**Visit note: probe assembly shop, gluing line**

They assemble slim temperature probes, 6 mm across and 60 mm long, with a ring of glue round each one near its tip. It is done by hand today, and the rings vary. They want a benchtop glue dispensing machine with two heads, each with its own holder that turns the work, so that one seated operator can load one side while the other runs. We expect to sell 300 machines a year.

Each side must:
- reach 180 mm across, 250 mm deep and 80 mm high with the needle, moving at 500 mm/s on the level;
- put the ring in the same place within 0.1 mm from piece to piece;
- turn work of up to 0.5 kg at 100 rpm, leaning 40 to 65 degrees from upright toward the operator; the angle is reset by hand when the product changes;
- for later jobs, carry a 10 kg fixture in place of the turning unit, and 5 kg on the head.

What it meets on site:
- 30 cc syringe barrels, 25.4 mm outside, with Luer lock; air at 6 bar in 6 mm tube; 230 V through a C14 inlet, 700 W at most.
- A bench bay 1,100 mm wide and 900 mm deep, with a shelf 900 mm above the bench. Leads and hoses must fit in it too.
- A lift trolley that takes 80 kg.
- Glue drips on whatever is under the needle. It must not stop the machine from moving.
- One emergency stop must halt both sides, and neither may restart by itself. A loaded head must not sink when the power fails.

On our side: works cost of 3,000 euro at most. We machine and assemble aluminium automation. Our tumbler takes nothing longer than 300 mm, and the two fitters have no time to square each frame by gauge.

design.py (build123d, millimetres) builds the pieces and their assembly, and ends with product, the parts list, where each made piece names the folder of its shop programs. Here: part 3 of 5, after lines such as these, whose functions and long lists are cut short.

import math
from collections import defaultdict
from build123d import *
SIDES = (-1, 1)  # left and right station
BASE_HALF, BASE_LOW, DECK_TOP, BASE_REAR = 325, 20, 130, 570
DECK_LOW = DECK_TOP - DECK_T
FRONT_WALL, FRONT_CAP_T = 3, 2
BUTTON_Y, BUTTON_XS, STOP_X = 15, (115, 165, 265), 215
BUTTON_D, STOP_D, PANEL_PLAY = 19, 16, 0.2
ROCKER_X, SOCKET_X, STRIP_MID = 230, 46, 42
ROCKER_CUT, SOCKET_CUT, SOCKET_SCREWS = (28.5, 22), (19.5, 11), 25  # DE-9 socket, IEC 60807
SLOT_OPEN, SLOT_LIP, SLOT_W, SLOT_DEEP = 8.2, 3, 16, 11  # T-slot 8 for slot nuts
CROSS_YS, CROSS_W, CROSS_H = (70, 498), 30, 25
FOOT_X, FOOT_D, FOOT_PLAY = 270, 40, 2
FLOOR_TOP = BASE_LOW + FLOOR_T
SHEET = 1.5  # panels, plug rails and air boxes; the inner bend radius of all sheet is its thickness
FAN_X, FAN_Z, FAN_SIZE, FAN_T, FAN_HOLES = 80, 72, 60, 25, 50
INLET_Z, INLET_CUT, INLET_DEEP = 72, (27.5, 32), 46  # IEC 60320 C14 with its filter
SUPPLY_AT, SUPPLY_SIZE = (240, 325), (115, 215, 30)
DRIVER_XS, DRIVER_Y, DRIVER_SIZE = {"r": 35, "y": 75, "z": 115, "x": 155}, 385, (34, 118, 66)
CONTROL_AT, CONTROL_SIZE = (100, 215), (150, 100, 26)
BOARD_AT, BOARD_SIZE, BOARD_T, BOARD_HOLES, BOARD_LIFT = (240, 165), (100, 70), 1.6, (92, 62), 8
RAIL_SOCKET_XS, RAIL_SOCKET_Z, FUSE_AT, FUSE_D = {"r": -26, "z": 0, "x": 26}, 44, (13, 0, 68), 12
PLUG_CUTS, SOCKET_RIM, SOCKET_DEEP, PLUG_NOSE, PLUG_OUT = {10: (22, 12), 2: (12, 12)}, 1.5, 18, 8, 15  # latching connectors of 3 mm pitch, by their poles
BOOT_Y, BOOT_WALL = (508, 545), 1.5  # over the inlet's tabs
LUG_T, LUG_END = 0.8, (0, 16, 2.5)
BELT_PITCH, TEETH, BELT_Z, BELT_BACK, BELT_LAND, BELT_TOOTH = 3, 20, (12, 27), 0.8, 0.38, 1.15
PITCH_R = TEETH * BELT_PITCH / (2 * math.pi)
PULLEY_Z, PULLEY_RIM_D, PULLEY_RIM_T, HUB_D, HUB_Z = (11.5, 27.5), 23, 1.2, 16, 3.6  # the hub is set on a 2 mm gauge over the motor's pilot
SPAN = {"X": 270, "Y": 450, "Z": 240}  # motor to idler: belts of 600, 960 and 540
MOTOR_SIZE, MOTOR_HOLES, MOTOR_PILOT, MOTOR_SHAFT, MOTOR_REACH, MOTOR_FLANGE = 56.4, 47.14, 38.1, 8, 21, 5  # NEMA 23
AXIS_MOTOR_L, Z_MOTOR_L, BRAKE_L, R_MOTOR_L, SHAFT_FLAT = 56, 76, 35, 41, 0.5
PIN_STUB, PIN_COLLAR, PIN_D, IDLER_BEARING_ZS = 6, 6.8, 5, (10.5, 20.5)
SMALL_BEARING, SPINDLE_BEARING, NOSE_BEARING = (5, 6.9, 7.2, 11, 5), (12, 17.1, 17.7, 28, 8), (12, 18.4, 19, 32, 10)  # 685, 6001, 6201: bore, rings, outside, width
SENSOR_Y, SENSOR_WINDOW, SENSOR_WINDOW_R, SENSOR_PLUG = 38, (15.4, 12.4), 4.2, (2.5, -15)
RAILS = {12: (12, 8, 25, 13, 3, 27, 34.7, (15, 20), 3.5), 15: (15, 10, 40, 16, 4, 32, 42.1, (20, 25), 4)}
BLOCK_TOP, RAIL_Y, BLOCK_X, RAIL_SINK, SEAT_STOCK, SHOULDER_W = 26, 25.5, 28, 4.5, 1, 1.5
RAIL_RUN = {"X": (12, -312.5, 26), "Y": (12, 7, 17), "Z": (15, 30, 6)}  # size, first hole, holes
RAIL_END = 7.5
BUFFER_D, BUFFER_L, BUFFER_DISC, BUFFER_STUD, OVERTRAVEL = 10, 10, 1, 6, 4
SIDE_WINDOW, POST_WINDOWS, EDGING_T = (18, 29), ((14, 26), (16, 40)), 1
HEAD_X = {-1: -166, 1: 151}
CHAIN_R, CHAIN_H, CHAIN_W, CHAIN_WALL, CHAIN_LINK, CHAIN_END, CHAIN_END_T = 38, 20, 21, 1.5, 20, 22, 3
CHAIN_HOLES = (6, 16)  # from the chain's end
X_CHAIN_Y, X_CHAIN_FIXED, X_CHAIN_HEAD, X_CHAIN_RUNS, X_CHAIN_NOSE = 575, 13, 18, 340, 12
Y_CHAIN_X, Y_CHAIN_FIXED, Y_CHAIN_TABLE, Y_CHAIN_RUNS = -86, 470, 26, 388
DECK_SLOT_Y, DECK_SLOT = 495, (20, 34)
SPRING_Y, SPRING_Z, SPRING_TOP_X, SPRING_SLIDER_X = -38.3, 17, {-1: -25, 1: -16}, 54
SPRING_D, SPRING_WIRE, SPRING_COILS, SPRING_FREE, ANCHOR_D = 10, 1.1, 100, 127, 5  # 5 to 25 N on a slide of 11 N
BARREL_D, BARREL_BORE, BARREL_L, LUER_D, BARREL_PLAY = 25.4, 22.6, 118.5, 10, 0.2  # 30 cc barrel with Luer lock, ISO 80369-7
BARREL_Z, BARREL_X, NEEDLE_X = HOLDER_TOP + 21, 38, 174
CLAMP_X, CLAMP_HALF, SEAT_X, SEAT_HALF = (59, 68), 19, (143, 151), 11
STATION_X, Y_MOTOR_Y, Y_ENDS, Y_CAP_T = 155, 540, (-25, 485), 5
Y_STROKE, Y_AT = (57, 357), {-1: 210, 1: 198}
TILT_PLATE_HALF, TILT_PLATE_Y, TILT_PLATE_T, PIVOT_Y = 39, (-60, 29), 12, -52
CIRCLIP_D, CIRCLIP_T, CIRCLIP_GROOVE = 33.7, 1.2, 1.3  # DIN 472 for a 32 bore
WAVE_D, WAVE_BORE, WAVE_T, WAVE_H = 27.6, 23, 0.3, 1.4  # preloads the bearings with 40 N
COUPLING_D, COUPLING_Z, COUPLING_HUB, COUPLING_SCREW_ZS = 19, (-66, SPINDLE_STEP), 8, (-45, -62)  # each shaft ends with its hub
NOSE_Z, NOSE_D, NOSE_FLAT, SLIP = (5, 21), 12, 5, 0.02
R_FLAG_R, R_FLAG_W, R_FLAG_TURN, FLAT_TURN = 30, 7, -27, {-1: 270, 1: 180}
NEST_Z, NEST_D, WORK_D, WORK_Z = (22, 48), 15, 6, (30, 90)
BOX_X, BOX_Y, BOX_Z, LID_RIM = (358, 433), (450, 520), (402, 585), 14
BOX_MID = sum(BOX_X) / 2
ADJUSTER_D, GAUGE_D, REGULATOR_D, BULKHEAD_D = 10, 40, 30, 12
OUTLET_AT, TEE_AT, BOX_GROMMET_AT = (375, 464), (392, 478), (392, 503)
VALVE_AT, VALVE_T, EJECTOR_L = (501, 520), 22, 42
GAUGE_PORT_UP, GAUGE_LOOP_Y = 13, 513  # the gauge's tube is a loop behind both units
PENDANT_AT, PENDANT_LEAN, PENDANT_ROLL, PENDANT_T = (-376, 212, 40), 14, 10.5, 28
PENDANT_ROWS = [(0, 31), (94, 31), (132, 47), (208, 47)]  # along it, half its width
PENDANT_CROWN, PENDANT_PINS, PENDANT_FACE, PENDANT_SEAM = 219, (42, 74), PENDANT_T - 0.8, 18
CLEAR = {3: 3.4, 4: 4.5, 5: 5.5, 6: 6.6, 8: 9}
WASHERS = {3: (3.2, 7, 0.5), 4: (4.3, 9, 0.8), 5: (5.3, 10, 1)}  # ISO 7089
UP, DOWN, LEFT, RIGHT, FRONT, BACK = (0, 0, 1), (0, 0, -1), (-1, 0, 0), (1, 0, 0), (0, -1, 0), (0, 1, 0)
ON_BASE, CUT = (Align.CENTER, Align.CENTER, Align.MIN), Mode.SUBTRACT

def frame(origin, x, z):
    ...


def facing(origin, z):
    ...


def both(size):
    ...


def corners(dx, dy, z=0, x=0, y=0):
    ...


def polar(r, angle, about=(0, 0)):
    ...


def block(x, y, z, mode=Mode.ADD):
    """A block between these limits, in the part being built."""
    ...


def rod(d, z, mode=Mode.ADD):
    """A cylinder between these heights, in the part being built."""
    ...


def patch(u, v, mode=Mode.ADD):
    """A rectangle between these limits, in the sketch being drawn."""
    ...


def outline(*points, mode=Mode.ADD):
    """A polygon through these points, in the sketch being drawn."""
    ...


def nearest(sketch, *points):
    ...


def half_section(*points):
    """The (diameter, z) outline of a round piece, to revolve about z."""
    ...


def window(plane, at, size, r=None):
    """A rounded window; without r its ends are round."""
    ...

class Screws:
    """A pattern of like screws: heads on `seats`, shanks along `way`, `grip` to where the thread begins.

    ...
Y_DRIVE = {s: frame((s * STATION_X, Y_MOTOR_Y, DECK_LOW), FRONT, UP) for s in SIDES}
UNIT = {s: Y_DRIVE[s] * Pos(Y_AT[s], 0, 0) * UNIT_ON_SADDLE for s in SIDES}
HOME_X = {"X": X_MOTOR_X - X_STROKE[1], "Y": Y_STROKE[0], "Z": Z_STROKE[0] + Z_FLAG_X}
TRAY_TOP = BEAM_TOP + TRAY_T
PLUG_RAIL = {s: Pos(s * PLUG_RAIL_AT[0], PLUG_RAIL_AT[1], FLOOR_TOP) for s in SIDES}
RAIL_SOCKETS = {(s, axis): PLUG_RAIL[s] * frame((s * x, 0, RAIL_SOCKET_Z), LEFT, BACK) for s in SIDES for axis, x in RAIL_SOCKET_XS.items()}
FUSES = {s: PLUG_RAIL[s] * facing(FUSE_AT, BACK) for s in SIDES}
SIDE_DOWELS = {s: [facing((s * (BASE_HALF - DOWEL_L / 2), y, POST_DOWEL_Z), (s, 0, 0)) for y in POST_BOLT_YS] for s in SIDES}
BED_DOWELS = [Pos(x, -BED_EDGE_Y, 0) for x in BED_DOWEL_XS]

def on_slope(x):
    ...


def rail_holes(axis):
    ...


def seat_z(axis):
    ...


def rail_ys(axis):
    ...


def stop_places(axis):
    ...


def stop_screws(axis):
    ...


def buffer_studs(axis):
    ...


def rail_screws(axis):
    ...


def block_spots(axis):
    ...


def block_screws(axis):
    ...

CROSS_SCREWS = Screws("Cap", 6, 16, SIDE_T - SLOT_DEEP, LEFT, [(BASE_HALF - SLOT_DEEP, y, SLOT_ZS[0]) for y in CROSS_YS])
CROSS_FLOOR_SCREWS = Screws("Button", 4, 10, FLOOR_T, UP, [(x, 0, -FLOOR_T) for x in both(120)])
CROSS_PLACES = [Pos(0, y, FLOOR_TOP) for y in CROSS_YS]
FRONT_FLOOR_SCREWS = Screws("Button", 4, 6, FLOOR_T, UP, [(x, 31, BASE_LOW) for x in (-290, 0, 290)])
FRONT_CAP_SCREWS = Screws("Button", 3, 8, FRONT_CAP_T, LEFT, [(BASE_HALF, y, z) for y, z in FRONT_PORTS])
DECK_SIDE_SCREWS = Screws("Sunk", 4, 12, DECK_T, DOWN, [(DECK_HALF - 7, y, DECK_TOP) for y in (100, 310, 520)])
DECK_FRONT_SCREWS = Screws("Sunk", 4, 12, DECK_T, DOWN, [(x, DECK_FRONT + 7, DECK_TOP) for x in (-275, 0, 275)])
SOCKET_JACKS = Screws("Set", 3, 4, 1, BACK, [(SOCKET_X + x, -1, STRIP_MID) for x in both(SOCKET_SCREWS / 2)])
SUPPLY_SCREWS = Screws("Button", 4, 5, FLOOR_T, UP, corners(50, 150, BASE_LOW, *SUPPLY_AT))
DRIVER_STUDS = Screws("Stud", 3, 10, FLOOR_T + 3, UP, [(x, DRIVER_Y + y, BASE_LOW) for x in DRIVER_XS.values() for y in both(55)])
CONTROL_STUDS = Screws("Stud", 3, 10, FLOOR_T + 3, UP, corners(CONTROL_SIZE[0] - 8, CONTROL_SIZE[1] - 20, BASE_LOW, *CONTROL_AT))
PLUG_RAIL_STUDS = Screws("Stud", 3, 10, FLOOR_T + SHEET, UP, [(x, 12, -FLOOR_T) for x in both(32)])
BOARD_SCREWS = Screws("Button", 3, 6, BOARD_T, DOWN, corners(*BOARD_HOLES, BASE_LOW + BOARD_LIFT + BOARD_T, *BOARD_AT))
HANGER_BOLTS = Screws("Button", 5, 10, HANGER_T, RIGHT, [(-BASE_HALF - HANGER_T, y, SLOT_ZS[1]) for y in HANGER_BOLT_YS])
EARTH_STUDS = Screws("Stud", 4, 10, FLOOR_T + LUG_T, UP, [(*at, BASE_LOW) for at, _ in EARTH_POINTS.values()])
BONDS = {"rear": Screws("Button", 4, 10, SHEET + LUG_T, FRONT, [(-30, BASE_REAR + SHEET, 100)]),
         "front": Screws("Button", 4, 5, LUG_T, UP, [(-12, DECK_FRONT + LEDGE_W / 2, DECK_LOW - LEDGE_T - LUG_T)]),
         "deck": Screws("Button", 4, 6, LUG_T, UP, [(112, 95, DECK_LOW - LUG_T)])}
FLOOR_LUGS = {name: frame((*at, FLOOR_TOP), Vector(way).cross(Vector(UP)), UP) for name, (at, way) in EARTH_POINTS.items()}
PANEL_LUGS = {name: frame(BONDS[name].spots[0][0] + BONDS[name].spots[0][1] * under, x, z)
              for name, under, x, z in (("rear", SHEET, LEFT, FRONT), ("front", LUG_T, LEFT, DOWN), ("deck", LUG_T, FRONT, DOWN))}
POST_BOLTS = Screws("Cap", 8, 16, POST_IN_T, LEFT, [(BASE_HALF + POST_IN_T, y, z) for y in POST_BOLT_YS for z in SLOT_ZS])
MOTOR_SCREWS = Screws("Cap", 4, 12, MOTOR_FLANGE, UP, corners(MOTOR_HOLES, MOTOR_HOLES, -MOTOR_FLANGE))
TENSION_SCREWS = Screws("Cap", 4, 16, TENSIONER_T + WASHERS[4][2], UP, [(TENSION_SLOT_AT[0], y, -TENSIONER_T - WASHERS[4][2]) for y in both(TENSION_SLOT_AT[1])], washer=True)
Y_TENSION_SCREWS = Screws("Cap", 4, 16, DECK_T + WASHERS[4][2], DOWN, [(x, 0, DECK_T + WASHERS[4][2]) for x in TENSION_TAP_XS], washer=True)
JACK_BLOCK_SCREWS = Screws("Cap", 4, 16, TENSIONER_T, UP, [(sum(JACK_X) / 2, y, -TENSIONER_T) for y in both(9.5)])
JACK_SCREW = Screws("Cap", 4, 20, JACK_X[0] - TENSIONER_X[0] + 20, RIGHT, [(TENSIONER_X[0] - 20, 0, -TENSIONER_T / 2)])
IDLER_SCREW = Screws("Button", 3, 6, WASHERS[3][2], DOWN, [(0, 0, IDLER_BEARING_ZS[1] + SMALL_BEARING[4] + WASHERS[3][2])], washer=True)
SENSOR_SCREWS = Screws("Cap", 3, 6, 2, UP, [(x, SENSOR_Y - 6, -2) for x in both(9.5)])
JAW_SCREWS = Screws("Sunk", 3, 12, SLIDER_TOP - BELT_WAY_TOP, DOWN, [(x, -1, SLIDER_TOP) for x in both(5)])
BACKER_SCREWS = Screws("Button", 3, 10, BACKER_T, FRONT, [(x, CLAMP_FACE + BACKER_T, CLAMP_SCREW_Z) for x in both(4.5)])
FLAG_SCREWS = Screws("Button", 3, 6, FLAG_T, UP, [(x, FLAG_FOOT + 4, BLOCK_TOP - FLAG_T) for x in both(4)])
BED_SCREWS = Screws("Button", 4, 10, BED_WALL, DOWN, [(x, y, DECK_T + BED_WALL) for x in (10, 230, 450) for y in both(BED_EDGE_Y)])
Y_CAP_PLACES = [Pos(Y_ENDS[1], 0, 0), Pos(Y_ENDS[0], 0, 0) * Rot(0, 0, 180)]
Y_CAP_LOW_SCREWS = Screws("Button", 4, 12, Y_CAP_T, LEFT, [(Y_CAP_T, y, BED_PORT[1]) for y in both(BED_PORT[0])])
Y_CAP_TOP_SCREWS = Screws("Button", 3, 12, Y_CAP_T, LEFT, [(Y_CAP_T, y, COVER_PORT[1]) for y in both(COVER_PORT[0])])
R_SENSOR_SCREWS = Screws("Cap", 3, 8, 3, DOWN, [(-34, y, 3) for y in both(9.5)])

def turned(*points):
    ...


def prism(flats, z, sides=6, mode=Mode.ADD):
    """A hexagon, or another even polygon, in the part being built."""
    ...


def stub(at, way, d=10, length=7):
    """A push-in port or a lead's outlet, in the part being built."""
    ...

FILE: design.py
def make_edging(size, wall):
    """Grommet strip, laid round the edge of a slot."""
    with BuildPart() as strip:
        for grow, z in ((0, (0, wall)), (2, (-1, 0)), (2, (wall, wall + 1))):
            extrude(window(Plane.XY.offset(z[0]), [(0, 0)], [side + grow for side in size]), amount=z[1] - z[0])
        extrude(window(Plane.XY.offset(-1), [(0, 0)], [side - 2 * EDGING_T for side in size]), amount=wall + 2, mode=CUT)
    return strip.part


def rail_bar(size, x, play=0, mode=Mode.ADD):
    w, h = RAILS[size][0] / 2 + play, RAILS[size][1]
    flank = [(w, -play), (w, 0.45 * h), (w - 1, 0.58 * h), (w - 1, 0.68 * h), (w, 0.8 * h), (w, h + play)]
    with BuildSketch(Plane.YZ.offset(x[0])) as section:
        outline(*flank, *[(-y, z) for y, z in flank[::-1]])
    extrude(section.sketch, amount=x[1] - x[0], mode=mode)

def make_rail(axis):
    size, holes = RAIL_RUN[axis][0], rail_holes(axis)
    with BuildPart() as rail:
        rail_bar(size, (holes[0] - RAIL_END, holes[-1] + RAIL_END))
        with Locations(*[(x, 0, RAILS[size][1]) for x in holes]):
            CounterBoreHole(1.75, 3, RAIL_SINK, RAILS[size][1])
    return rail.part


def make_block(size):
    _, _, _, high, gap, wide, long, pattern, deep = RAILS[size]
    with BuildPart() as part:
        block(both(0.315 * long), both(wide / 2), (gap, high))
        block(both(long / 2), both(wide / 2 - 0.4), (gap, high - 0.5))  # end caps with wipers
        rail_bar(size, both(long / 2), 0.15, CUT)
        with GridLocations(*pattern, 2, 2):
            rod(3, (high - deep, high), CUT)
    return part.part


def make_buffer_stud():
    return turned((0, -BUFFER_STUD), (3, -BUFFER_STUD), (4, 0.5 - BUFFER_STUD), (4, 0), (BUFFER_D - 1, 0), (BUFFER_D - 1, BUFFER_DISC), (0, BUFFER_DISC))


def make_buffer():
    return turned((0, BUFFER_DISC), (BUFFER_D, BUFFER_DISC), (BUFFER_D, BUFFER_L - 1), (BUFFER_D - 2, BUFFER_L), (0, BUFFER_L))


def motor_body(z, corners_cut=True):
    with BuildSketch(Plane.XY.offset(z[0])) as shape:
        Rectangle(MOTOR_SIZE, MOTOR_SIZE)
        if corners_cut:
            with GridLocations(MOTOR_SIZE, MOTOR_SIZE, 2, 2):
                RectangleRounded(19, 19, 4.8, mode=CUT)
        else:
            chamfer(shape.vertices(), 2)
    extrude(shape.sketch, amount=z[1] - z[0])


MOTOR_REAR, MOTOR_PLUG = 14, 7


def make_motor_caps(length):
    with BuildPart() as caps:
        motor_body((-MOTOR_FLANGE, 0), corners_cut=False)
        rod(MOTOR_PILOT, (0, 1.6))
        rod(MOTOR_SHAFT + 0.2, (1 - MOTOR_FLANGE, 1.6), CUT)
        with GridLocations(MOTOR_HOLES, MOTOR_HOLES, 2, 2):
            rod(5.1, (-MOTOR_FLANGE, 0), CUT)
        motor_body((-length, MOTOR_REAR - length))
        block((MOTOR_SIZE / 2, MOTOR_SIZE / 2 + MOTOR_PLUG + 3), both(8), (2 - length, 12 - length))  # keyed plug
    return caps.part


def make_motor_stator(length):
    with BuildPart() as stator:
        motor_body((MOTOR_REAR - length, -MOTOR_FLANGE))
    return stator.part


def make_motor_brake():
    with BuildPart() as brake:
        motor_body((-Z_MOTOR_L - BRAKE_L, -Z_MOTOR_L))
    return brake.part


def make_motor_shaft():
    with BuildPart() as shaft:
        revolve(half_section((0, 1.2 - MOTOR_FLANGE), (MOTOR_SHAFT, 1.2 - MOTOR_FLANGE), (MOTOR_SHAFT, MOTOR_REACH - 0.5), (MOTOR_SHAFT - 1, MOTOR_REACH), (0, MOTOR_REACH)), Axis.Z)
        block((MOTOR_SHAFT / 2 - SHAFT_FLAT, MOTOR_SHAFT), both(MOTOR_SHAFT), (3, MOTOR_REACH), CUT)
    return shaft.part


def toothed_wheel():
    """Teeth and both flanges of a pulley, in the part being built."""
    with BuildSketch(Plane.XY.offset(PULLEY_Z[0])) as teeth:
        Circle(PITCH_R - BELT_LAND)
        with PolarLocations(PITCH_R - BELT_LAND - 0.25, TEETH, 180 / TEETH):
            Circle(1.05, mode=CUT)
    extrude(teeth.sketch, amount=PULLEY_Z[1] - PULLEY_Z[0])
    rod(PULLEY_RIM_D, (PULLEY_Z[0] - PULLEY_RIM_T, PULLEY_Z[0]))
    rod(PULLEY_RIM_D, (PULLEY_Z[1], PULLEY_Z[1] + PULLEY_RIM_T))


PULLEY_SCREW_Z = 7
PULLEY_SCREWS = Screws("Set", 3, 4, 0, LEFT, [(MOTOR_SHAFT / 2 - SHAFT_FLAT + 4, 0, PULLEY_SCREW_Z)])  # on the flat
PULLEY_SCREWS.spots.append((Vector(0, MOTOR_SHAFT / 2 + 4, PULLEY_SCREW_Z), Vector(FRONT)))  # and a quarter turn on


def make_pulley():
    with BuildPart() as pulley:
        toothed_wheel()
        rod(HUB_D, (HUB_Z, PULLEY_Z[0]))
        rod(MOTOR_SHAFT, (0, PULLEY_Z[1] + PULLEY_RIM_T), CUT)
        with Locations(*PULLEY_SCREWS.places):
            rod(3, (-6, 1), CUT)
    return pulley.part


def make_idler():
    with BuildPart() as idler:
        toothed_wheel()
        rod(SMALL_BEARING[3] - 1.5, PULLEY_Z, CUT)
        rod(SMALL_BEARING[3] - SLIP / 2, (0, IDLER_BEARING_ZS[0] + SMALL_BEARING[4]), CUT)
        rod(SMALL_BEARING[3] - SLIP / 2, (IDLER_BEARING_ZS[1], PULLEY_Z[1] + PULLEY_RIM_T), CUT)
    return idler.part


def make_belt(axis):
    span = SPAN[axis]
    half_loop = span + math.pi * PITCH_R

    def spot(s, r):
        far, s = divmod(s, half_loop)
        x, y = (s, r) if s < span else polar(r, 90 - math.degrees((s - span) / PITCH_R), (span, 0))
        return (span - x, -y) if far else (x, y)

    land = PITCH_R - BELT_LAND
    tooth = [(-1, land), (-0.5, land - BELT_TOOTH), (0.5, land - BELT_TOOTH), (1, land)]
    with BuildPart() as belt:
        with BuildSketch(Plane.XY.offset(BELT_Z[0])):
            with Locations((span / 2, 0)):
                SlotCenterToCenter(span, 2 * (PITCH_R + BELT_BACK))
            outline(*[spot((k + 0.5) * BELT_PITCH + u, r) for k in range(round(2 * half_loop / BELT_PITCH)) for u, r in tooth], mode=CUT)
        extrude(amount=BELT_Z[1] - BELT_Z[0])
    return belt.part


def make_home_sensor():
    with BuildPart() as sensor:
        block(both(3.2), (SENSOR_Y - 6, SENSOR_Y + 6), (-9, 15.5))
        block(both(3.2), (SENSOR_Y - 2.5, SENSOR_Y + 2.5), (9, 15.5), CUT)
        block(both(13), (SENSOR_Y - 9.3, SENSOR_Y + 6), (-2, 0))
        block(both(SENSOR_PLUG[0]), (SENSOR_Y - 4.5, SENSOR_Y + 4.5), (SENSOR_PLUG[1], -9))  # keyed plug
        SENSOR_SCREWS.clear()
    return sensor.part


def make_spindle_sensor():
    with BuildPart() as sensor:
        block((-TILT_PLATE_HALF, -23), both(4), (0, 11))
        block((-R_FLAG_R - 1.5, -23), both(4), (3, 8), CUT)
        block((-TILT_PLATE_HALF, -R_FLAG_R - 0.5), both(13), (0, 3))
        R_SENSOR_SCREWS.clear()
    return sensor.part


def make_spring_anchor():
    return turned((0, -4), (3, -4), (3, 0), (ANCHOR_D, 0), (ANCHOR_D, 14.2), (6.5, 14.2), (6.5, 15.5), (0, 15.5))


def make_circlip():
    with BuildPart() as clip:
        with BuildSketch():
            Circle(CIRCLIP_D / 2)
            with Locations((0, -0.7)):
                Circle(14.2, mode=CUT)
            patch(both(2.7), (-CIRCLIP_D, 0), CUT)
        extrude(amount=CIRCLIP_T)
    return clip.part


def make_wave_washer():
    def wave(d):
        high = (WAVE_H - WAVE_T) / 2
        return Edge.make_spline([(*polar(d / 2, a), high + high * math.cos(math.radians(3 * a))) for a in range(0, 360, 10)], periodic=True)

    with BuildPart() as washer:
        extrude(Face.make_surface_from_curves(wave(WAVE_BORE), wave(WAVE_D)), amount=WAVE_T, dir=UP)
    return washer.part


def make_coupling():
    """Its slit middle is bored clear of both shafts."""
    with BuildPart() as coupling:
        rod(COUPLING_D, COUPLING_Z)
        rod(MOTOR_SHAFT, COUPLING_Z, CUT)
        rod(MOTOR_SHAFT + 1, (COUPLING_Z[0] + COUPLING_HUB, COUPLING_Z[1] - COUPLING_HUB), CUT)
        for k in range(4):
            z = sum(COUPLING_Z) / 2 + 1.8 * (k - 1.5)
            block((-4.5 * (-1) ** k, COUPLING_D * (-1) ** k), both(COUPLING_D), (z - 0.3, z + 0.3), CUT)
        with Locations(*[facing((0, 0, z), RIGHT) for z in COUPLING_SCREW_ZS]):
            rod(4, (0, COUPLING_D), CUT)
    return coupling.part


def make_o_ring(bore, cord):
    with BuildPart() as part:
        Torus((bore + cord) / 2, cord / 2)
    return part.part


def make_work():
    return turned((0, WORK_Z[0]), (WORK_D, WORK_Z[0]), (WORK_D, WORK_Z[1] - 13), (0, WORK_Z[1] - 13))


def make_work_tip():
    return turned((0, WORK_Z[1] - 13), (WORK_D, WORK_Z[1] - 13), (WORK_D, WORK_Z[1] - 7), (2.5, WORK_Z[1]), (0, WORK_Z[1]))


SYRINGE = frame((BARREL_X, 0, BARREL_Z), BACK, LEFT)  # z runs out of the barrel from its mouth, x across the head
SHOULDER = BARREL_X - SEAT_X[0]


def make_barrel():
    with BuildPart() as barrel:
        revolve(half_section((BARREL_BORE, 0), (BARREL_D, 0), (BARREL_D, SHOULDER + 6), (15, SHOULDER), (LUER_D, SHOULDER), (LUER_D, SHOULDER - 9), (4, SHOULDER - 9),
                             (4, -BARREL_L), (2, -BARREL_L), (2, SHOULDER + 1), (13, SHOULDER + 1.5), (BARREL_BORE, SHOULDER + 7)), Axis.Z)
        with BuildSketch():
            SlotOverall(44, BARREL_D + 1)
            Circle(BARREL_BORE / 2, mode=CUT)
        extrude(amount=-2.5)
    return barrel.part


def make_piston():
    return turned((0, -38), (12, -37), (BARREL_BORE, -32), (BARREL_BORE, -20), (BARREL_BORE - 2, -20), (BARREL_BORE - 2, -31), (0, -36))


ADAPTER_TOP = 25


def make_adapter():
    """The cap twists on over the barrel's ears; the hose sits on its barb."""
    with BuildPart() as adapter:
        with BuildSketch(Plane.XZ) as side:
            outline((-25, -6), (25, -6), (25, 5), (6, 11), (-6, 11), (-25, 5))
            fillet(side.vertices(), 3)
            patch(both(22.2), (-2.5, 0), CUT)
            patch(both(16), (-6, 0), CUT)
        extrude(amount=14, both=True)
        extrude(window(Plane.XY.offset(-6), [(0, 0)], (50, 28), 9), amount=17, mode=Mode.INTERSECT)
        revolve(half_section((0, -7), (BARREL_BORE, -7), (BARREL_BORE, 0), (8, 0), (8, 13), (5, 16), (5, 18), (8.5, 19), (8.5, ADAPTER_TOP - 1), (6, ADAPTER_TOP), (0, ADAPTER_TOP)), Axis.Z)
        rod(2.5, (-7, ADAPTER_TOP), CUT)
    return adapter.part


def make_needle_hub():
    top = SHOULDER - 9
    return turned((4, top), (7, top), (6, top - 6), (3, top - 12), (1.3, top - 12), (1.3, -BARREL_L - 1), (4, -BARREL_L))


def make_needle():
    return turned((0.9, SHOULDER - 17), (1.3, SHOULDER - 17), (1.3, BARREL_X - NEEDLE_X), (0.9, BARREL_X - NEEDLE_X))


def chain_runs(axis, side):
    """Lengths of the lower and the upper run; their sum stays the same over the stroke."""
    if axis == "X":
        total, shift = X_CHAIN_RUNS, abs(HEAD_X[side]) + X_CHAIN_HEAD - X_CHAIN_FIXED
    else:
        total, shift = Y_CHAIN_RUNS, Y_CHAIN_FIXED - UNIT[side].position.Y - Y_CHAIN_TABLE
    return (total + shift) / 2, (total - shift) / 2


def make_chain(axis, side):
    """Drag chain: both runs leave the bend along +x, and the lower one lies on z = 0."""
    low, top = chain_runs(axis, side)
    bend, mid, inner = math.pi * CHAIN_R, CHAIN_H / 2, CHAIN_W / 2 - CHAIN_WALL
    run = low + bend + top - 2 * CHAIN_END

    def spot(s):
        s -= low - CHAIN_END
        if 0 < s < bend:
            return polar(CHAIN_R, -90 - math.degrees(s / CHAIN_R), (0, mid + CHAIN_R))
        return (-s, mid) if s <= 0 else (s - bend, mid + 2 * CHAIN_R)

    count = round(run / CHAIN_LINK)
    pins = [spot(run * k / count) for k in range(count + 1)]
    links = [Pos((a[0] + b[0]) / 2, (a[1] + b[1]) / 2) * Rot(0, 0, math.degrees(math.atan2(b[1] - a[1], b[0] - a[0]))) for a, b in zip(pins, pins[1:])]
    ends = [((low - CHAIN_END, low), 0), ((top - CHAIN_END, top), 2 * CHAIN_R)]
    with BuildSketch() as band:
        with Locations(*links):
            RectangleRounded(run / count + 3, CHAIN_H - 1, 3)
        for x, z in ends:
            patch(x, (z, z + CHAIN_H))
        if axis == "X":
            outline((low, 0), (low + X_CHAIN_NOSE, 0), (low + X_CHAIN_NOSE, CHAIN_END_T), (low, CHAIN_H - 7))
            outline((low, CHAIN_H - 7), (low, CHAIN_H), (low - 10, CHAIN_H), mode=CUT)
    with BuildSketch() as cheeks:
        with Locations(*links[1:-1:2]):
            SlotCenterToCenter(run / count, CHAIN_H - 3)
        with Locations(*pins):
            Circle(3, mode=CUT)
    with BuildSketch() as bars:
        with Locations(*links):
            with GridLocations(0, CHAIN_H - CHAIN_WALL, 1, 2):
                Rectangle(11, CHAIN_WALL)
    with BuildPart() as brackets:
        for x, z in ends:
            z += (CHAIN_H - CHAIN_END_T) * (axis == "Y" and z > 0)
            block(x, both(inner + 1), (z, z + CHAIN_END_T))
            with Locations(*[(x[1] - u, 0) for u in CHAIN_HOLES]):
                rod(CLEAR[3], (z, z + CHAIN_END_T), CUT)
    layers = [(bars, both(inner + 1))] + [(shape, sorted((s * a, s * b))) for s in SIDES for shape, a, b in ((band, inner, inner + 1), (cheeks, inner + 1, CHAIN_W / 2))]
    with BuildPart() as chain:
        add([brackets.part] + [extrude(Plane.XZ.offset(y[0]) * shape.sketch, amount=y[1] - y[0], dir=FRONT, mode=Mode.PRIVATE) for shape, y in layers])
    return chain.part


def make_button():
    return turned((0, -37), (12, -37), (12, -30), (BUTTON_D - 1, -30), (BUTTON_D - 1, -16), (BUTTON_D, -16), (BUTTON_D, 0), (22, 0), (22, 0.8), (19.5, 2), (15, 2), (15, 1), (14.4, 1), (14.4, 2.3), (0, 2.3))


def make_stop_body():
    return turned((0, -34), (14, -34), (14, -10), (STOP_D, -10), (STOP_D, 1), (20, 1), (20, 3), (0, 3))


def make_stop_head():
    return turned((0, 3), (22, 3), (22, 8), (30, 10), (31, 12), (31, 16), (27, 19.5), (14, 21), (0, 21))


def make_snap_in(size, rim, deep, panel, tabs=True):
    """A housing that snaps into a cut-out: rim, body, two sprung barbs and the tabs."""
    w, h = size[0] / 2 - 0.1, size[1] / 2 - 0.1
    with BuildPart() as housing:
        extrude(window(Plane.XY, [(0, 0)], rim[:2], 1), amount=rim[2])
        extrude(window(Plane.XY, [(0, 0)], (2 * w, 2 * h), 1.7), amount=-deep)
        for s in SIDES:
            with BuildSketch(Plane.XZ):
                outline((s * w, -panel), (s * (w + 0.5), -panel), (s * w, -panel - 5))
            extrude(amount=3, both=True)
            block((s * (w - 2.2), s * (w - 1)), both(4), (-deep + 2, -0.5), CUT)
        if tabs:
            with GridLocations(10, 11, 2, 2):
                block(both(0.4), both(3.15), (-deep - 8, -deep))
    return housing.part


def plug_nose(poles, play, mode=Mode.ADD):
    """A plug's nose with its keying corner and its latch, or the cavity for it, in the part being built."""
    w, h = PLUG_CUTS[poles][0] / 2 - 3.6 + play, PLUG_CUTS[poles][1] / 2 - 2.1 + play
    with BuildSketch(Plane.XY.offset(SOCKET_RIM)) as nose:
        outline((-w, -h), (w - 1.5, -h), (w, 1.5 - h), (w, h), (-w, h))
    extrude(nose.sketch, amount=-SOCKET_RIM - PLUG_NOSE - play, mode=mode)
    with BuildSketch(Plane.YZ) as latch:
        outline((h, play - 2), (h + 0.5, play - 2), (h, -6 - play))
    extrude(latch.sketch, amount=1.5 + play, both=True, mode=mode)


def make_lead_socket(poles):
    w, h = PLUG_CUTS[poles]
    with BuildPart() as socket:
        add(make_snap_in((w, h), (w + 3, h + 3, SOCKET_RIM), SOCKET_DEEP, SHEET, tabs=False))
        plug_nose(poles, 0.1, CUT)
    return socket.part


def make_lead_plug(poles):
    w, h = PLUG_CUTS[poles]
    with BuildPart() as plug:
        extrude(window(Plane.XY.offset(SOCKET_RIM), [(0, 0)], (w - 2, h), 1), amount=PLUG_OUT - SOCKET_RIM)
        plug_nose(poles, 0)
    return plug.part


FUSE_END = -30


def make_fuse_holder():
    return turned((0, FUSE_END), (10, FUSE_END), (10, -10), (FUSE_D, -10), (FUSE_D, 0), (15, 0), (15, 3), (13, 3), (13, 12), (0, 12))


def make_inlet_boot():
    """Stretched over the inlet's body; its leads leave by three tight holes."""
    inside, end = [side - 0.2 for side in INLET_CUT], BOOT_Y[0] - BASE_REAR - SHEET
    with BuildPart() as boot:
        extrude(window(Plane.XY.offset(end), [(0, 0)], [side + 2 * BOOT_WALL for side in inside], 3), amount=BOOT_Y[1] - BOOT_Y[0])
        extrude(window(Plane.XY.offset(end + BOOT_WALL), [(0, 0)], [side - 0.1 for side in inside], 1.7), amount=BOOT_Y[1] - BOOT_Y[0], mode=CUT)
        for x, y, d in ((-5, 5.5, POWER), (5, 5.5, POWER), (5, -5.5, SIGNAL)):
            with Locations((x, y)):
                rod(d, (end, end + BOOT_WALL), CUT)
    return boot.part


CLIP_EYE = (8, 0, 4.2)


def make_hose_clip():
    with BuildPart() as clip:
        block((-4, CLIP_EYE[0]), both(4), (0, 1.5))
        with Locations(facing(CLIP_EYE, BACK)):
            rod(2 * CLIP_EYE[2], both(4))
            rod(HOSE, both(4), CUT)
        rod(CLEAR[3], (0, 1.5), CUT)
    return clip.part


def make_rocker_housing():
    return make_snap_in(ROCKER_CUT, (31, 25, 2.2), 17, FRONT_WALL)


def make_rocker():
    with BuildPart() as rocker:
        with BuildSketch(Plane.XZ):
            outline((-11, 2.2), (11, 2.2), (11, 3.2), (0, 3.8), (-10.5, 7))
        extrude(amount=8.5, both=True)
    return rocker.part


def make_mains_inlet():
    with BuildPart() as inlet:
        add(make_snap_in(INLET_CUT, (31, 36, 3), INLET_DEEP, SHEET))
        block(both(11), (-3, 13), (-13, 3), CUT)
        with Locations((-7, 3), (7, 3), (0, 7)):
            block(both(1), both(2), (-13, 0))
        block(both(10), (-14, -6), (3, 3.6))  # fuse drawer
    return inlet.part


def d_shell(size, z, mode=Mode.ADD):
    with BuildSketch(Plane.XY.offset(z[0])) as shape:
        Trapezoid(*size, 100)
        fillet(shape.vertices(), 2)
    extrude(shape.sketch, amount=z[1] - z[0], mode=mode)


def make_socket_shell():
    with BuildPart() as shell:
        extrude(window(Plane.XY, [(0, 0)], (31, 12.5), 1.5), amount=1)
        extrude(window(Plane.XY, [(0, 0)], (SOCKET_CUT[0] - 0.4, SOCKET_CUT[1] - 0.4), 2), amount=-10)
        d_shell((15, 8), (1, 7))
        d_shell((13.6, 6.8), (1, 7), CUT)
        with Locations(*[(x, 0) for x in both(SOCKET_SCREWS / 2)]):
            rod(3.1, (0, 1), CUT)
    return shell.part


def make_socket_insert():
    with BuildPart() as insert:
        d_shell((13.6, 6.8), (1, 7.1))
        with Locations(*[(2.74 * (k - (n - 1) / 2), y) for n, y in ((5, 1.42), (4, -1.42)) for k in range(n)]):
            rod(1.1, (3, 7.1), CUT)
    return insert.part


def make_jack_post():
    with BuildPart() as jack:
        prism(4.8, (0, 6))
        rod(3, (-4, 0))
        rod(3, (1, 6), CUT)
    return jack.part


PLUG_END = 52


def make_pendant_plug():
    with BuildPart() as plug:
        with BuildSketch(Plane.XZ) as hood:
            outline((-16.5, 7.2), (16.5, 7.2), (16.5, 24), (10, 26), (9, 40), (-9, 40), (-10, 26), (-16.5, 24))
            fillet(hood.vertices(), 1)
        extrude(amount=7.5, both=True)
        d_shell((16.6, 9.4), (2, 7.2))
        d_shell((15.2, 8.2), (2, 7.2), CUT)
        rod(9, (40, PLUG_END))
        with Locations(*[(x, 0) for x in both(SOCKET_SCREWS / 2)]):
            rod(3, (3.5, 7.2))
            rod(6, (24, 38))
    return plug.part


def make_ferrite():
    return turned((5, -16), (13, -16), (17, -13), (17, 13), (13, 16), (5, 16))


JOG_AT, JOG_PITCH, GLAND_AT, GLAND_L = (-7, 78), 13, (0, -20, PENDANT_T / 2), 24


def make_pendant_shell():
    (_, foot), *_, (shoulder, half) = PENDANT_ROWS
    with BuildPart() as shell:
        with BuildSketch() as shape:
            with BuildLine():
                Polyline(*[(-w, s) for s, w in PENDANT_ROWS[::-1]], *[(w, s) for s, w in PENDANT_ROWS])
                ThreePointArc((half, shoulder), (0, PENDANT_CROWN), (-half, shoulder))
            make_face()
            fillet(nearest(shape, *[(k * w, s) for s, w in PENDANT_ROWS[1:3] for k in SIDES]), 40)
            fillet(nearest(shape, *[(k * w, s) for s, w in PENDANT_ROWS[::3] for k in SIDES]), 6)
        extrude(amount=PENDANT_T)
        for k, r in ((0, 4), (-1, 2)):
            fillet(shell.edges().group_by(Axis.Z)[k], r)
        with BuildSketch(Plane.XY.offset(PENDANT_FACE)):  # the keypad lies inside a rim
            offset(shape.sketch, -2.6)
        extrude(amount=PENDANT_T - PENDANT_FACE, mode=CUT)
        with BuildSketch(Plane.XY.offset(PENDANT_SEAM)):  # seam between its two shells
            offset(shape.sketch, 1)
            offset(shape.sketch, -0.6, mode=CUT)
        extrude(amount=0.8, mode=CUT)
        with BuildSketch(Plane.XY.offset(10)):  # carrying loop
            with Locations((0, PENDANT_CROWN)):
                RectangleRounded(54, 26, 10)
                RectangleRounded(44, 17, 6, mode=CUT)
        extrude(amount=7)
        stub((0, 0, PENDANT_T / 2), FRONT, 18, 9)
        with BuildSketch(Plane.XY.offset(PENDANT_FACE)):  # jog arrows
            with Locations(JOG_AT):
                with PolarLocations(JOG_PITCH - 1, 4):
                    outline((-4, -6), (6, 0), (-4, 6))
        extrude(amount=1.2)
        for s in PENDANT_PINS:  # keyholes
            extrude(window(Plane.XY, [(0, s - 4)], (4.1, 12.1)), amount=3, mode=CUT)
            extrude(window(Plane.XY.offset(2.9), [(0, s - 4)], (8, 16)), amount=4, mode=CUT)
            with Locations((0, s - 8)):
                rod(8, (0, 3), CUT)
    return shell.part


PENDANT_SCREEN = ((0, 161), (68, 56))


def make_pendant_bezel():
    at, size = PENDANT_SCREEN
    with BuildPart() as bezel:
        extrude(window(Plane.XY.offset(PENDANT_FACE), [at], size, 1.5), amount=0.8)
        extrude(window(Plane.XY.offset(PENDANT_FACE), [at], (size[0] - 6, size[1] - 6), 0.5), amount=0.8, mode=CUT)
    return bezel.part


def make_pendant_screen():
    at, size = PENDANT_SCREEN
    with BuildPart() as screen:
        extrude(window(Plane.XY.offset(PENDANT_FACE), [at], (size[0] - 6, size[1] - 6), 0.5), amount=0.4)
    return screen.part


def make_pendant_number_keys():
    with BuildPart() as keys:
        extrude(window(Plane.XY.offset(PENDANT_FACE), [(12.5 * (i - 1.5), 19 + 10.5 * j) for i in range(4) for j in range(4)] + [JOG_AT], (10, 8), 1.5), amount=1.2)
    return keys.part


def make_pendant_jog_keys():
    with BuildPart() as keys:
        extrude(window(Plane.XY.offset(PENDANT_FACE), [(22, 65 + JOG_PITCH * j) for j in range(3)] + [(20 * i, 107) for i in (-1, 0, 1)], (12, 9), 3), amount=1.2)
        with Locations(*corners(2 * JOG_PITCH, 2 * JOG_PITCH, PENDANT_FACE, *JOG_AT)):
            rod(11, (0, 1.2))
    return keys.part


def make_pendant_gland():
    with BuildPart() as gland:
        with Locations(facing(GLAND_AT, BACK)):
            Cylinder(11, 22)
        fillet(gland.edges().filter_by(GeomType.CIRCLE), 6)
        stub(GLAND_AT, RIGHT, 8, GLAND_L)
    return gland.part


def make_hanger_pin():
    return turned((0, -4), (3, -4), (3, 0), (4, 0), (4, 3), (7, 3), (7, 6), (0, 6))


def make_fan():
    with BuildPart() as fan:
        extrude(window(Plane.XY, [(0, 0)], (FAN_SIZE, FAN_SIZE), 4), amount=FAN_T)
        rod(FAN_SIZE - 3, (0, FAN_T), CUT)
        rod(31, (0, FAN_T - 2))
        with PolarLocations(0, 3):
            block((0, FAN_SIZE / 2 - 1), both(1.5), (0, 3))
        with PolarLocations(21, 7):
            with Locations(Pos(0, 0, 13) * Rot(50, 0, 0)):
                Box(12.5, 16, 1)
        with GridLocations(FAN_HOLES, FAN_HOLES, 2, 2):
            rod(4.3, (0, FAN_T), CUT)
    return fan.part


def make_supply():
    w, long, h = SUPPLY_SIZE
    with BuildPart() as supply:
        block(both(w / 2), both(long / 2), (0, h))
        block(both(w / 2 - 2), (-long / 2, 17 - long / 2), (18, h), CUT)  # screw terminals at the front
        with GridLocations(9.5, 0, 10, 1):
            block(both(0.6), (-long / 2, 17 - long / 2), (18, 25))
        with Locations((0, 55)):
            rod(58, (h - 1, h), CUT)
        extrude(window(Plane.XY.offset(h), [(x, -35) for x in range(-40, 41, 10)], (4, 60)), amount=-1, mode=CUT)
        with GridLocations(50, 150, 2, 2):
            rod(4, (0, 4.5), CUT)
    return supply.part


def make_driver():
    w, long, h = DRIVER_SIZE
    with BuildPart() as driver:
        block(both(w / 2), both(long / 2), (0, 3))
        block(both(w / 2), both(50), (3, h))
        with GridLocations(0, 9, 1, 10):
            block((w / 2 - 7, w / 2), both(2.5), (6, h), CUT)  # cooling fins
        with GridLocations(0, 110, 1, 2):
            rod(CLEAR[3], (0, 3), CUT)
    return driver.part


def make_driver_plugs():
    h = DRIVER_SIZE[2]
    with BuildPart() as plugs:
        block((-15, 8), (-46, -10), (h, h + 12))
        block((-15, 8), (10, 46), (h, h + 12))
    return plugs.part


def make_controller():
    w, long, h = CONTROL_SIZE
    with BuildPart() as controller:
        block(both(w / 2), both(long / 2), (0, 3))
        block(both(w / 2 - 9), both(long / 2 - 10), (3, h))
        with GridLocations(w - 8, long - 20, 2, 2):
            rod(CLEAR[3], (0, 3), CUT)
    return controller.part


def make_controller_plugs():
    w, long, h = CONTROL_SIZE
    with BuildPart() as plugs:
        for s in SIDES:
            block(both(w / 2 - 10), (s * (long / 2 - 10), s * long / 2), (3, h - 2))
    return plugs.part


def make_earth_lug():
    with BuildPart() as lug:
        rod(8.5, (0, LUG_T))
        block(both(2), (0, 9), (0, LUG_T))
        rod(4.3, (0, LUG_T), CUT)
        stub(LUG_END, FRONT, 5, 9)
    return lug.part


def make_air_filter():
    with BuildPart() as part:
        block(both(20), (0, 40), (-12, 12))
        with Locations((0, 20)):
            rod(32, (-62, -12))
            rod(8, (-72, -62))
        for s in SIDES:
            stub((s * 20, 20, 0), (s, 0, 0), 14, 12)
        with Locations(*[facing((x, 0, 0), BACK) for x in both(12)]):
            rod(4, (0, 7), CUT)
    return part.part


REGULATOR_PORT_Z = -36


def make_regulator():
    """Two outlets on top and a gauge port behind; of its two inlets, below and behind, the spare one is plugged."""
    with BuildPart() as body:
        extrude(window(Plane.XY.offset(-SHEET), [(0, 0)], (40, 40), 5), amount=-40.5)
        rod(REGULATOR_D, (-SHEET, 9))
        rod(12, (9, 22))
        for x in both(12):
            stub((x, 20, REGULATOR_PORT_Z), BACK, 9)
        stub((TEE_AT[0] - BOX_MID, -20, BOX_Y[0] - TEE_AT[1]), FRONT)
        stub((0, 0, -42), DOWN)
        stub((0, GAUGE_PORT_UP, -42), DOWN, 9)
    return body.part


def make_regulator_knob():
    with BuildPart() as knob:
        revolve(half_section((0, 22), (12, 22), (12, 9), (29.5, 9), (28, 28), (25, 30), (20, 30), (20, 29), (0, 29)), Axis.Z)
        with PolarLocations(15, 12):
            rod(3, (13, 30), CUT)
    return knob.part


def make_gauge_case():
    with BuildPart() as case:
        revolve(half_section((0, -24), (GAUGE_D, -24), (GAUGE_D, 0), (43, 0), (43, 5), (41, 7), (36, 7), (36, 3), (0, 3)), Axis.Z)
        rod(10, (REGULATOR_PORT_Z, -24))
    return case.part


def make_gauge_dial():
    with BuildPart() as dial:
        rod(36, (3, 3.6))
        rod(1.5, (3.6, 4.4))
        with PolarLocations(15, 11, -45, 297):
            block(both(2), both(0.3), (3.3, 3.6), CUT)
    return dial.part


def make_gauge_pointer():
    with BuildPart() as pointer:
        with BuildSketch(Plane.XY.offset(3.6)):
            Circle(2)
            with Locations(Rot(0, 0, 225)):
                outline((-6, -1), (14, -0.3), (14, 0.3), (-6, 1))
            Circle(0.75, mode=CUT)
        extrude(amount=0.8)
    return pointer.part


EJECTOR_PORT = 11.5


def make_adjuster():
    """Air comes in at one port and draws a light vacuum at the other. Its knob is low, so that the beam's cover slides out past it."""
    with BuildPart() as ejector:
        revolve(half_section((0, -EJECTOR_L), (15, -EJECTOR_L), (15, -SHEET), (ADJUSTER_D, -SHEET), (ADJUSTER_D, 3.5), (4, 3.5), (4, 4), (9, 4), (9, 7), (8, 7.5), (0, 7.5)), Axis.Z)
        for way in (RIGHT, FRONT):
            stub((0, 0, REGULATOR_PORT_Z), way, 9, EJECTOR_PORT)
    return ejector.part


VALVE_P, VALVE_R, VALVE_A = (VALVE_T, 0, 8), (VALVE_T, 0, -5), (9, 13.5, 21)


def make_valve():
    """x out from the wall, y toward the machine's front or back; of its two outlets the rear one is plugged."""
    with BuildPart() as valve:
        block((0, VALVE_T), both(13.5), both(26))
        for port in (VALVE_P, VALVE_R):
            stub(port, RIGHT, 9)
        for s in SIDES:
            stub((VALVE_A[0], s * VALVE_A[1], VALVE_A[2]), (0, s, 0), 9, 3)
        with Locations(*[facing((0, 0, z), RIGHT) for z in both(17.5)]):
            rod(3.3, (0, VALVE_T), CUT)
    return valve.part


def make_valve_coil():
    with BuildPart() as coil:
        block((0.5, 17.5), both(11), (26, 58))
        block((17.5, 25), both(7), (38, 52))
    return coil.part


def make_bulkhead():
    with BuildPart() as union:
        revolve(half_section((4, -14), (10, -14), (10, -10), (BULKHEAD_D, -10), (BULKHEAD_D, 0), (11, 5), (11, 12), (9, 12), (9, 14), (12, 14), (12, 15.5), (6, 15.5), (6, 2), (4, 2)), Axis.Z)
        prism(14, (0, 5))
        rod(4, (0, 2), CUT)
        rod(6, (2, 5), CUT)
    return union.part


TEE_BRANCH, TEE_BRANCH_L, TEE_END = 23, 23, 40


def make_tee():
    with BuildPart() as tee:
        revolve(half_section((0, -14), (10, -14), (10, -10), (BULKHEAD_D, -10), (BULKHEAD_D, 0), (15, 0), (15, 6), (12, 7), (12, 14), (15, 16), (15, TEE_END - 2), (12, TEE_END), (0, TEE_END)), Axis.Z)
        stub((0, 0, TEE_BRANCH), RIGHT, 13, TEE_BRANCH_L)
        rod(4, (-14, TEE_END), CUT)
        with Locations(facing((0, 0, TEE_BRANCH), RIGHT)):
            rod(4, (0, TEE_BRANCH_L), CUT)
    return tee.part


# ---------------------------------------------------------------- Assembly

PLACES, BODIES, ORDER = defaultdict(list), defaultdict(list, frame=[]), []
JOINS, JOINTS, COUPLES, DRIVES, SLINGS, SPRINGS, TOOLS, CABLES = [], [], [], [], [], [], [], []
STATION, HAND = {-1: 1, 1: 2}, {-1: "Left", 1: "Right"}
HOLDING_TORQUE = {AXIS_MOTOR_L: 1.2, Z_MOTOR_L: 1.9, R_MOTOR_L: 0.55}  # N m
SPEED, AT_SPEED = {"X": 600, "Y": 600, "Z": 320, "R": 720}, {"X": 0.6, "Y": 0.6, "Z": 0.6, "R": 0.68}  # and the share of the torque that 24 V leave at it


def point(at, p=(0, 0, 0)):
    return [round(v, 3) for v in (at * Pos(p)).position]


def heading(at, way):
    return [round(v, 5) for v in ((at * Pos(way)).position - at.position).normalized()]


class Bench:
    """Keeps the steps of one assembly. Places and ways are given in its frame, and its parts go to its body."""

    def __init__(self, body="frame", at=Pos(), steps=None):
        self.body, self.at, self.steps = body, at, [] if steps is None else steps

    def on(self, at=Pos(), body=None):
        return Bench(body or self.body, self.at * at, self.steps)

    def aside(self, at=Pos(), body=None):
        return Bench(body or self.body, self.at * at)

    def step(self, names, way, travel):
        """way: where it comes from, or a list of moves from its place outward, or how a band is laid in place."""
        if isinstance(way, str):
            how = {"in_place": way}
        elif isinstance(way, list):
            how = {"path": [[round(Vector(move).length * v, 3) for v in heading(self.at, move)] for move in way]}
        else:
            how = {"from": heading(self.at, way), "travel": travel} if self.steps else {}
        self.steps.append({"put": names, **how})

    def put(self, way, travel, *parts):
        """A part is a piece's name, or (name, place), or (name, place, body). Gives the copies' names."""
        names = []
        for part in parts:
            piece, place, body = (*((part, Pos()) if isinstance(part, str) else part), self.body)[:3]
            PLACES[piece].append(self.at * place)
            names.append(f"{piece}-{len(PLACES[piece])}")
            BODIES[body].append(names[-1])
        self.step(names, way, travel)
        return names

    def screw(self, screws, piece=None):
        names = []
        for way in dict.fromkeys(tuple(round(v, 5) for v in w) for _, w in screws.spots):
            seats = [facing(seat, -w) for seat, w in screws.spots if (w - Vector(way)).length < 0.01]
            if screws.washer:
                self.put(tuple(-Vector(way)), 10, *[(f"Washer M{screws.d}", seat * Pos(0, 0, -WASHERS[screws.d][2])) for seat in seats])
            turn = Rot(180 * (screws.head == "Stud"), 0, 0)
            names += self.put(tuple(-Vector(way)), screws.length + 2, *[(piece or screws.name, seat * turn) for seat in seats])
        return names

    def nut(self, screws, piece=None):
        return self.put(tuple(screws.spots[0][1]), 12, *[(piece or f"Lock nut M{screws.d}", place) for place in screws.nuts])

    def bring(self, name, group, way, travel):
        ORDER.append({"group": name, "steps": group.steps})
        self.step(["@" + name], way, travel)


def join(how, hosts, guests):
    JOINS.extend([guest, host, how] for guest in guests for host in hosts)


def joint(name, kind, on, at, axis, span=None, **more):
    JOINTS.append({"name": name, "type": kind, "on": on, "moves": name, "at": point(at), "axis": heading(at, axis), **({"range": list(span)} if span else {}), **more})


def chain_place(axis, side):
    low = chain_runs(axis, side)[0]
    if axis == "X":
        return frame((side * (X_CHAIN_FIXED + low), X_CHAIN_Y, TRAY_TOP), (-side, 0, 0), UP)
    return frame((side * STATION_X + Y_CHAIN_X, Y_CHAIN_FIXED - low, DECK_TOP), BACK, UP)


def fit_rails(bench, axis, sliders):
    """Rails, their screws, the blocks of each slider (slid on from the given end) and the stops beyond the rails."""
    bench.put(UP, 40, *[(f"{axis} rail", Pos(0, y, seat_z(axis))) for y in rail_ys(axis)])
    bench.screw(rail_screws(axis))
    for body, x, way in sliders:
        bench.put(way, 450, *[(f"{axis} block", Pos(x + u, v, seat_z(axis)), body) for u, v in block_spots(axis)])
    for place in stop_places(axis):
        bench.on(place).put(UP, 30, f"{axis} stop")
        bench.on(place).screw(stop_screws(axis))

def fit_drive(bench, axis, name, at, sensor_at=Pos()):
    """Motor with pulley, idler on its tensioner, belt with its clamp at `at`, and home sensor. Gives the copies that the slider is coupled to."""
    rotor, wheel, far = f"{name} rotor", f"{name} idler", Pos(SPAN[axis], 0, 0)
    motor, braked = bench.aside(), axis == "Z"
    kind, length = ("Z motor", Z_MOTOR_L) if braked else ("Axis motor", AXIS_MOTOR_L)
    caps, shaft, *_ = motor.put(UP, 0, kind, (f"{kind} shaft", Pos(), rotor), f"{kind} stator", *["Z motor brake"] * braked)
    pulley, = motor.on(body=rotor).put(UP, 30, "Pulley")
    motor.on(body=rotor).screw(PULLEY_SCREWS)
    bench.bring(f"{name} motor", motor, DOWN, 90)
    bench.screw(MOTOR_SCREWS)
    plate = bench.aside(far)
    join("press", plate.put(UP, 0, "Tensioner"), plate.put(UP, 20, "Idler pin"))
    bench.bring(f"{name} tensioner", plate, DOWN, 70)
    bench.on(far).screw(Y_TENSION_SCREWS if axis == "Y" else TENSION_SCREWS)  # left loose, with the tensioner backed off
    bench.on(far).put(DOWN, 70, "Jack block")
    bench.on(far).screw(JACK_BLOCK_SCREWS)
    roller = bench.aside(far)
    idler = roller.put(UP, 0, ("Idler", Pos(), wheel))
    for z, way in zip(IDLER_BEARING_ZS, (DOWN, UP)):
        _, outer = roller.put(way, 15, ("Idler bearing inner ring", Pos(0, 0, z)), ("Idler bearing outer ring", Pos(0, 0, z), wheel))
        join("press", idler, [outer])
        if way == DOWN:
            roller.put(UP, 20, ("Idler spacer", Pos(0, 0, z + SMALL_BEARING[4])))
    bench.bring(f"{name} idler wheel", roller, UP, 40)
    bench.on(far).screw(IDLER_SCREW)
    loop = bench.aside()
    clamp = loop.on(Pos(at, 0, 0), name)
    jaw, = clamp.put(UP, 0, "Belt jaw")
    belt, = loop.put("wound", 0, f"{axis} belt")
    clamp.put(BACK, 10, "Belt backer")
    clamp.screw(BACKER_SCREWS)
    bench.bring(f"{name} belt", loop, UP, 40)
    bench.on(far).screw(JACK_SCREW)  # turned in until the belt has its tension; then the tensioner's two screws are tightened
    home = bench.on(sensor_at * Pos(HOME_X[axis], 0, 0))
    home.put([(0, 0, -17), (40, 0, 0), (0, -15, 0), (0, 0, -50)] if axis == "X" else DOWN, 30, "Home sensor")
    home.screw(SENSOR_SCREWS)
    joint(rotor, "hinge", bench.body, bench.at, UP)
    joint(wheel, "hinge", bench.body, bench.at * far * Pos(0, 0, sum(BELT_Z) / 2), UP)
    COUPLES.append({"follows": wheel, "drive": rotor, "between": [idler[0], pulley], "belt": belt})
    force = 1000 * HOLDING_TORQUE[length] / PITCH_R
    DRIVES.append({"joint": name, "by": [caps, shaft], "rated": int(force * AT_SPEED[axis]), "peak": int(force), "speed": SPEED[axis], "brake": braked})
    return pulley, jaw, belt


def fit_slider(bench, axis, name, piece, at, drive, stroke, sense, belt_at=Pos(), flag_at=Pos(), **more):
    """A slider with its flag and buffers, lowered over the belt's clamp onto the blocks at `at`; sense turns the drive's x into the machine's axis."""
    slider = bench.aside(Pos(at, 0, 0), name)
    body = slider.put(UP, 0, piece)
    for place in buffer_studs(axis).places:
        slider.on(place).put(UP, 10, "Buffer stud", "Buffer")
    slider.put(DOWN, 20, ("Home flag", flag_at))
    slider.screw(FLAG_SCREWS.at(flag_at))
    anchor = slider.put(DOWN, 20, ("Spring anchor", facing((SPRING_SLIDER_X, SPRING_Y, BLOCK_TOP), DOWN))) if axis == "Z" else []
    bench.bring(f"{name} slider", slider, UP, 50)
    for screws in (block_screws(axis), JAW_SCREWS.at(belt_at)):
        bench.on(Pos(at, 0, 0), name).screw(screws)
    joint(name, "slide", bench.body, bench.at * Pos(at, rail_ys(axis)[0], BLOCK_TOP), (sense, 0, 0), sorted(sense * (x - at) for x in stroke), **more)
    COUPLES.append({"follows": f"{name} rotor", "drive": name, "ratio": -sense * 360 / (TEETH * BELT_PITCH), "between": list(drive[:2]), "belt": drive[2]})
    return body + anchor


def fit_front(base):
    front = base.aside()
    profile = front.put(UP, 0, "Front profile")
    for s in SIDES:
        for x in BUTTON_XS:
            front.on(on_slope(s * x)).put(UP, 45, "Button")
            front.on(on_slope(s * x)).put(DOWN, 38, ("Button nut", Pos(0, 0, -FRONT_WALL - 3)))
        stop = front.on(on_slope(s * STOP_X))
        stop.put(UP, 45, "Stop button", "Stop button head", "Stop button collar")
        stop.put(DOWN, 35, ("Stop button nut", Pos(0, 0, -FRONT_WALL - 4)))
        rocker = front.on(frame((s * ROCKER_X, 0, STRIP_MID), (-s, 0, 0), FRONT)).put(UP, 40, "Rocker switch", "Rocker")
        join("snap", profile, rocker[:1])
        shell, insert = front.on(frame((s * SOCKET_X, 0, STRIP_MID), RIGHT, FRONT)).put(UP, 25, "Data socket", "Data socket insert")
        join("crimp", [shell], [insert])
    front.screw(SOCKET_JACKS.twice(), "Jack post")
    for s in SIDES:
        front.put((s, 0, 0), 20, ("Front cap", Pos(s * (BASE_HALF - FRONT_CAP_T / 2) - FRONT_CAP_T / 2, 0, 0)))
        front.screw(FRONT_CAP_SCREWS.on(s))
    front.put(DOWN, 10, ("Earth lug", PANEL_LUGS["front"]))
    front.screw(BONDS["front"])
    base.bring("front", front, FRONT, 90)
    base.screw(FRONT_FLOOR_SCREWS)


def fit_socket(bench, panel, place, poles):
    socket = bench.on(place).put(UP, 25, f"Socket {poles}-pole")
    join("snap", panel, socket)
    return socket, place, poles


def plug_in(bench, socket, place, poles):
    join("snap", socket, bench.on(place).put(UP, 12, f"Plug {poles}-pole"))


def fit_base(base):
    """All but the rear panel; the floor is wired as far as its plug rails before the deck goes on. Gives their sockets."""
    sockets = []
    floor = base.put(UP, 0, "Floor")
    join("press", floor, base.put(DOWN, 12, *[("Board standoff", Pos(p.X, p.Y, BASE_LOW)) for p, _ in BOARD_SCREWS.twice().spots]))
    studs = (DRIVER_STUDS.twice(), CONTROL_STUDS.twice(), PLUG_RAIL_STUDS.at(*PLUG_RAIL.values()), EARTH_STUDS)
    for pattern in studs:
        join("press", floor, base.screw(pattern))
    base.put(UP, 40, *[("Cross member", p) for p in CROSS_PLACES])
    base.screw(CROSS_FLOOR_SCREWS.at(*CROSS_PLACES))
    for x in both(FOOT_X):
        for y in CROSS_YS:
            base.on(Pos(x, y, FLOOR_TOP)).put(DOWN, 30, "Foot stud", "Foot")
    for s in SIDES:
        base.put(UP, 60, ("Power supply", Pos(s * SUPPLY_AT[0], SUPPLY_AT[1], FLOOR_TOP)))
        for x in DRIVER_XS.values():
            base.on(Pos(s * x, DRIVER_Y, FLOOR_TOP)).put(UP, 90, "Stepper driver", "Stepper driver plugs")
        base.on(Pos(s * CONTROL_AT[0], CONTROL_AT[1], FLOOR_TOP)).put(UP, 90, "Controller", "Controller plugs")
        base.put(UP, 90, ("Relay board", Pos(s * BOARD_AT[0], BOARD_AT[1], BASE_LOW + BOARD_LIFT)))
        rail = base.aside()
        angle = rail.put(UP, 0, ("Plug rail", PLUG_RAIL[s]))
        sockets += [fit_socket(rail, angle, RAIL_SOCKETS[s, axis], 10) for axis in RAIL_SOCKET_XS]
        rail.on(FUSES[s]).put(UP, 35, "Fuse holder")
        rail.on(FUSES[s]).put(DOWN, 32, ("Fuse holder nut", Pos(0, 0, -SHEET - 3)))
        base.bring(f"{HAND[s].lower()} plug rail", rail, UP, 90)
    base.put(UP, 90, *[("Earth lug", p) for p in FLOOR_LUGS.values()])
    for screws in (SUPPLY_SCREWS, BOARD_SCREWS):
        base.screw(screws.twice())
    for pattern in studs:
        base.nut(pattern)
    for s in SIDES:
        side = base.aside()
        join("press", side.put(UP, 0, f"{HAND[s]} side"), side.put((s, 0, 0), 15, *[("Dowel", p) for p in SIDE_DOWELS[s]]))
        for screws, d in [(HANGER_BOLTS, 5)] * (s < 0) + [(POST_BOLTS, 8)]:
            side.put(BACK, 340, *[(f"Slot nut M{d}", frame((s * (BASE_HALF - SLOT_LIP), p.Y, p.Z), BACK, (s, 0, 0))) for p, _ in screws.spots])
        base.bring(f"{HAND[s].lower()} side", side, (s, 0, 0), 50)
        base.screw(CROSS_SCREWS.on(s))
    fit_front(base)

    deck = base.aside()
    plate = deck.put(UP, 0, "Deck")
    join("snap", plate, deck.put(UP, 15, *[("Deck bush", Pos(s * STATION_X + Y_CHAIN_X, DECK_SLOT_Y, DECK_LOW)) for s in SIDES]))
    deck.put(DOWN, 10, ("Earth lug", PANEL_LUGS["deck"]))
    deck.screw(BONDS["deck"])
    for s in SIDES:
        module, name = deck.on(Y_DRIVE[s]), f"y{STATION[s]}"
        join("press", plate, module.put(UP, 15, *[("Dowel", p) for p in BED_DOWELS]))
        module.put(UP, 30, "Y bed")
        module.screw(BED_SCREWS)
        fit_rails(module, "Y", [(name, Y_AT[s], RIGHT)])
        fit_slider(module, "Y", name, "Saddle", Y_AT[s], fit_drive(module, "Y", name, Y_AT[s]), Y_STROKE, -1)
        module.put(UP, 30, "Y cover")
        for place in Y_CAP_PLACES:
            module.on(place).put(RIGHT, 20, "Y cap")
            module.on(place).screw(Y_CAP_LOW_SCREWS)
            module.on(place).screw(Y_CAP_TOP_SCREWS)
    base.bring("deck", deck, UP, 90)
    base.screw(DECK_SIDE_SCREWS.twice())
    base.screw(DECK_FRONT_SCREWS)
    return sockets
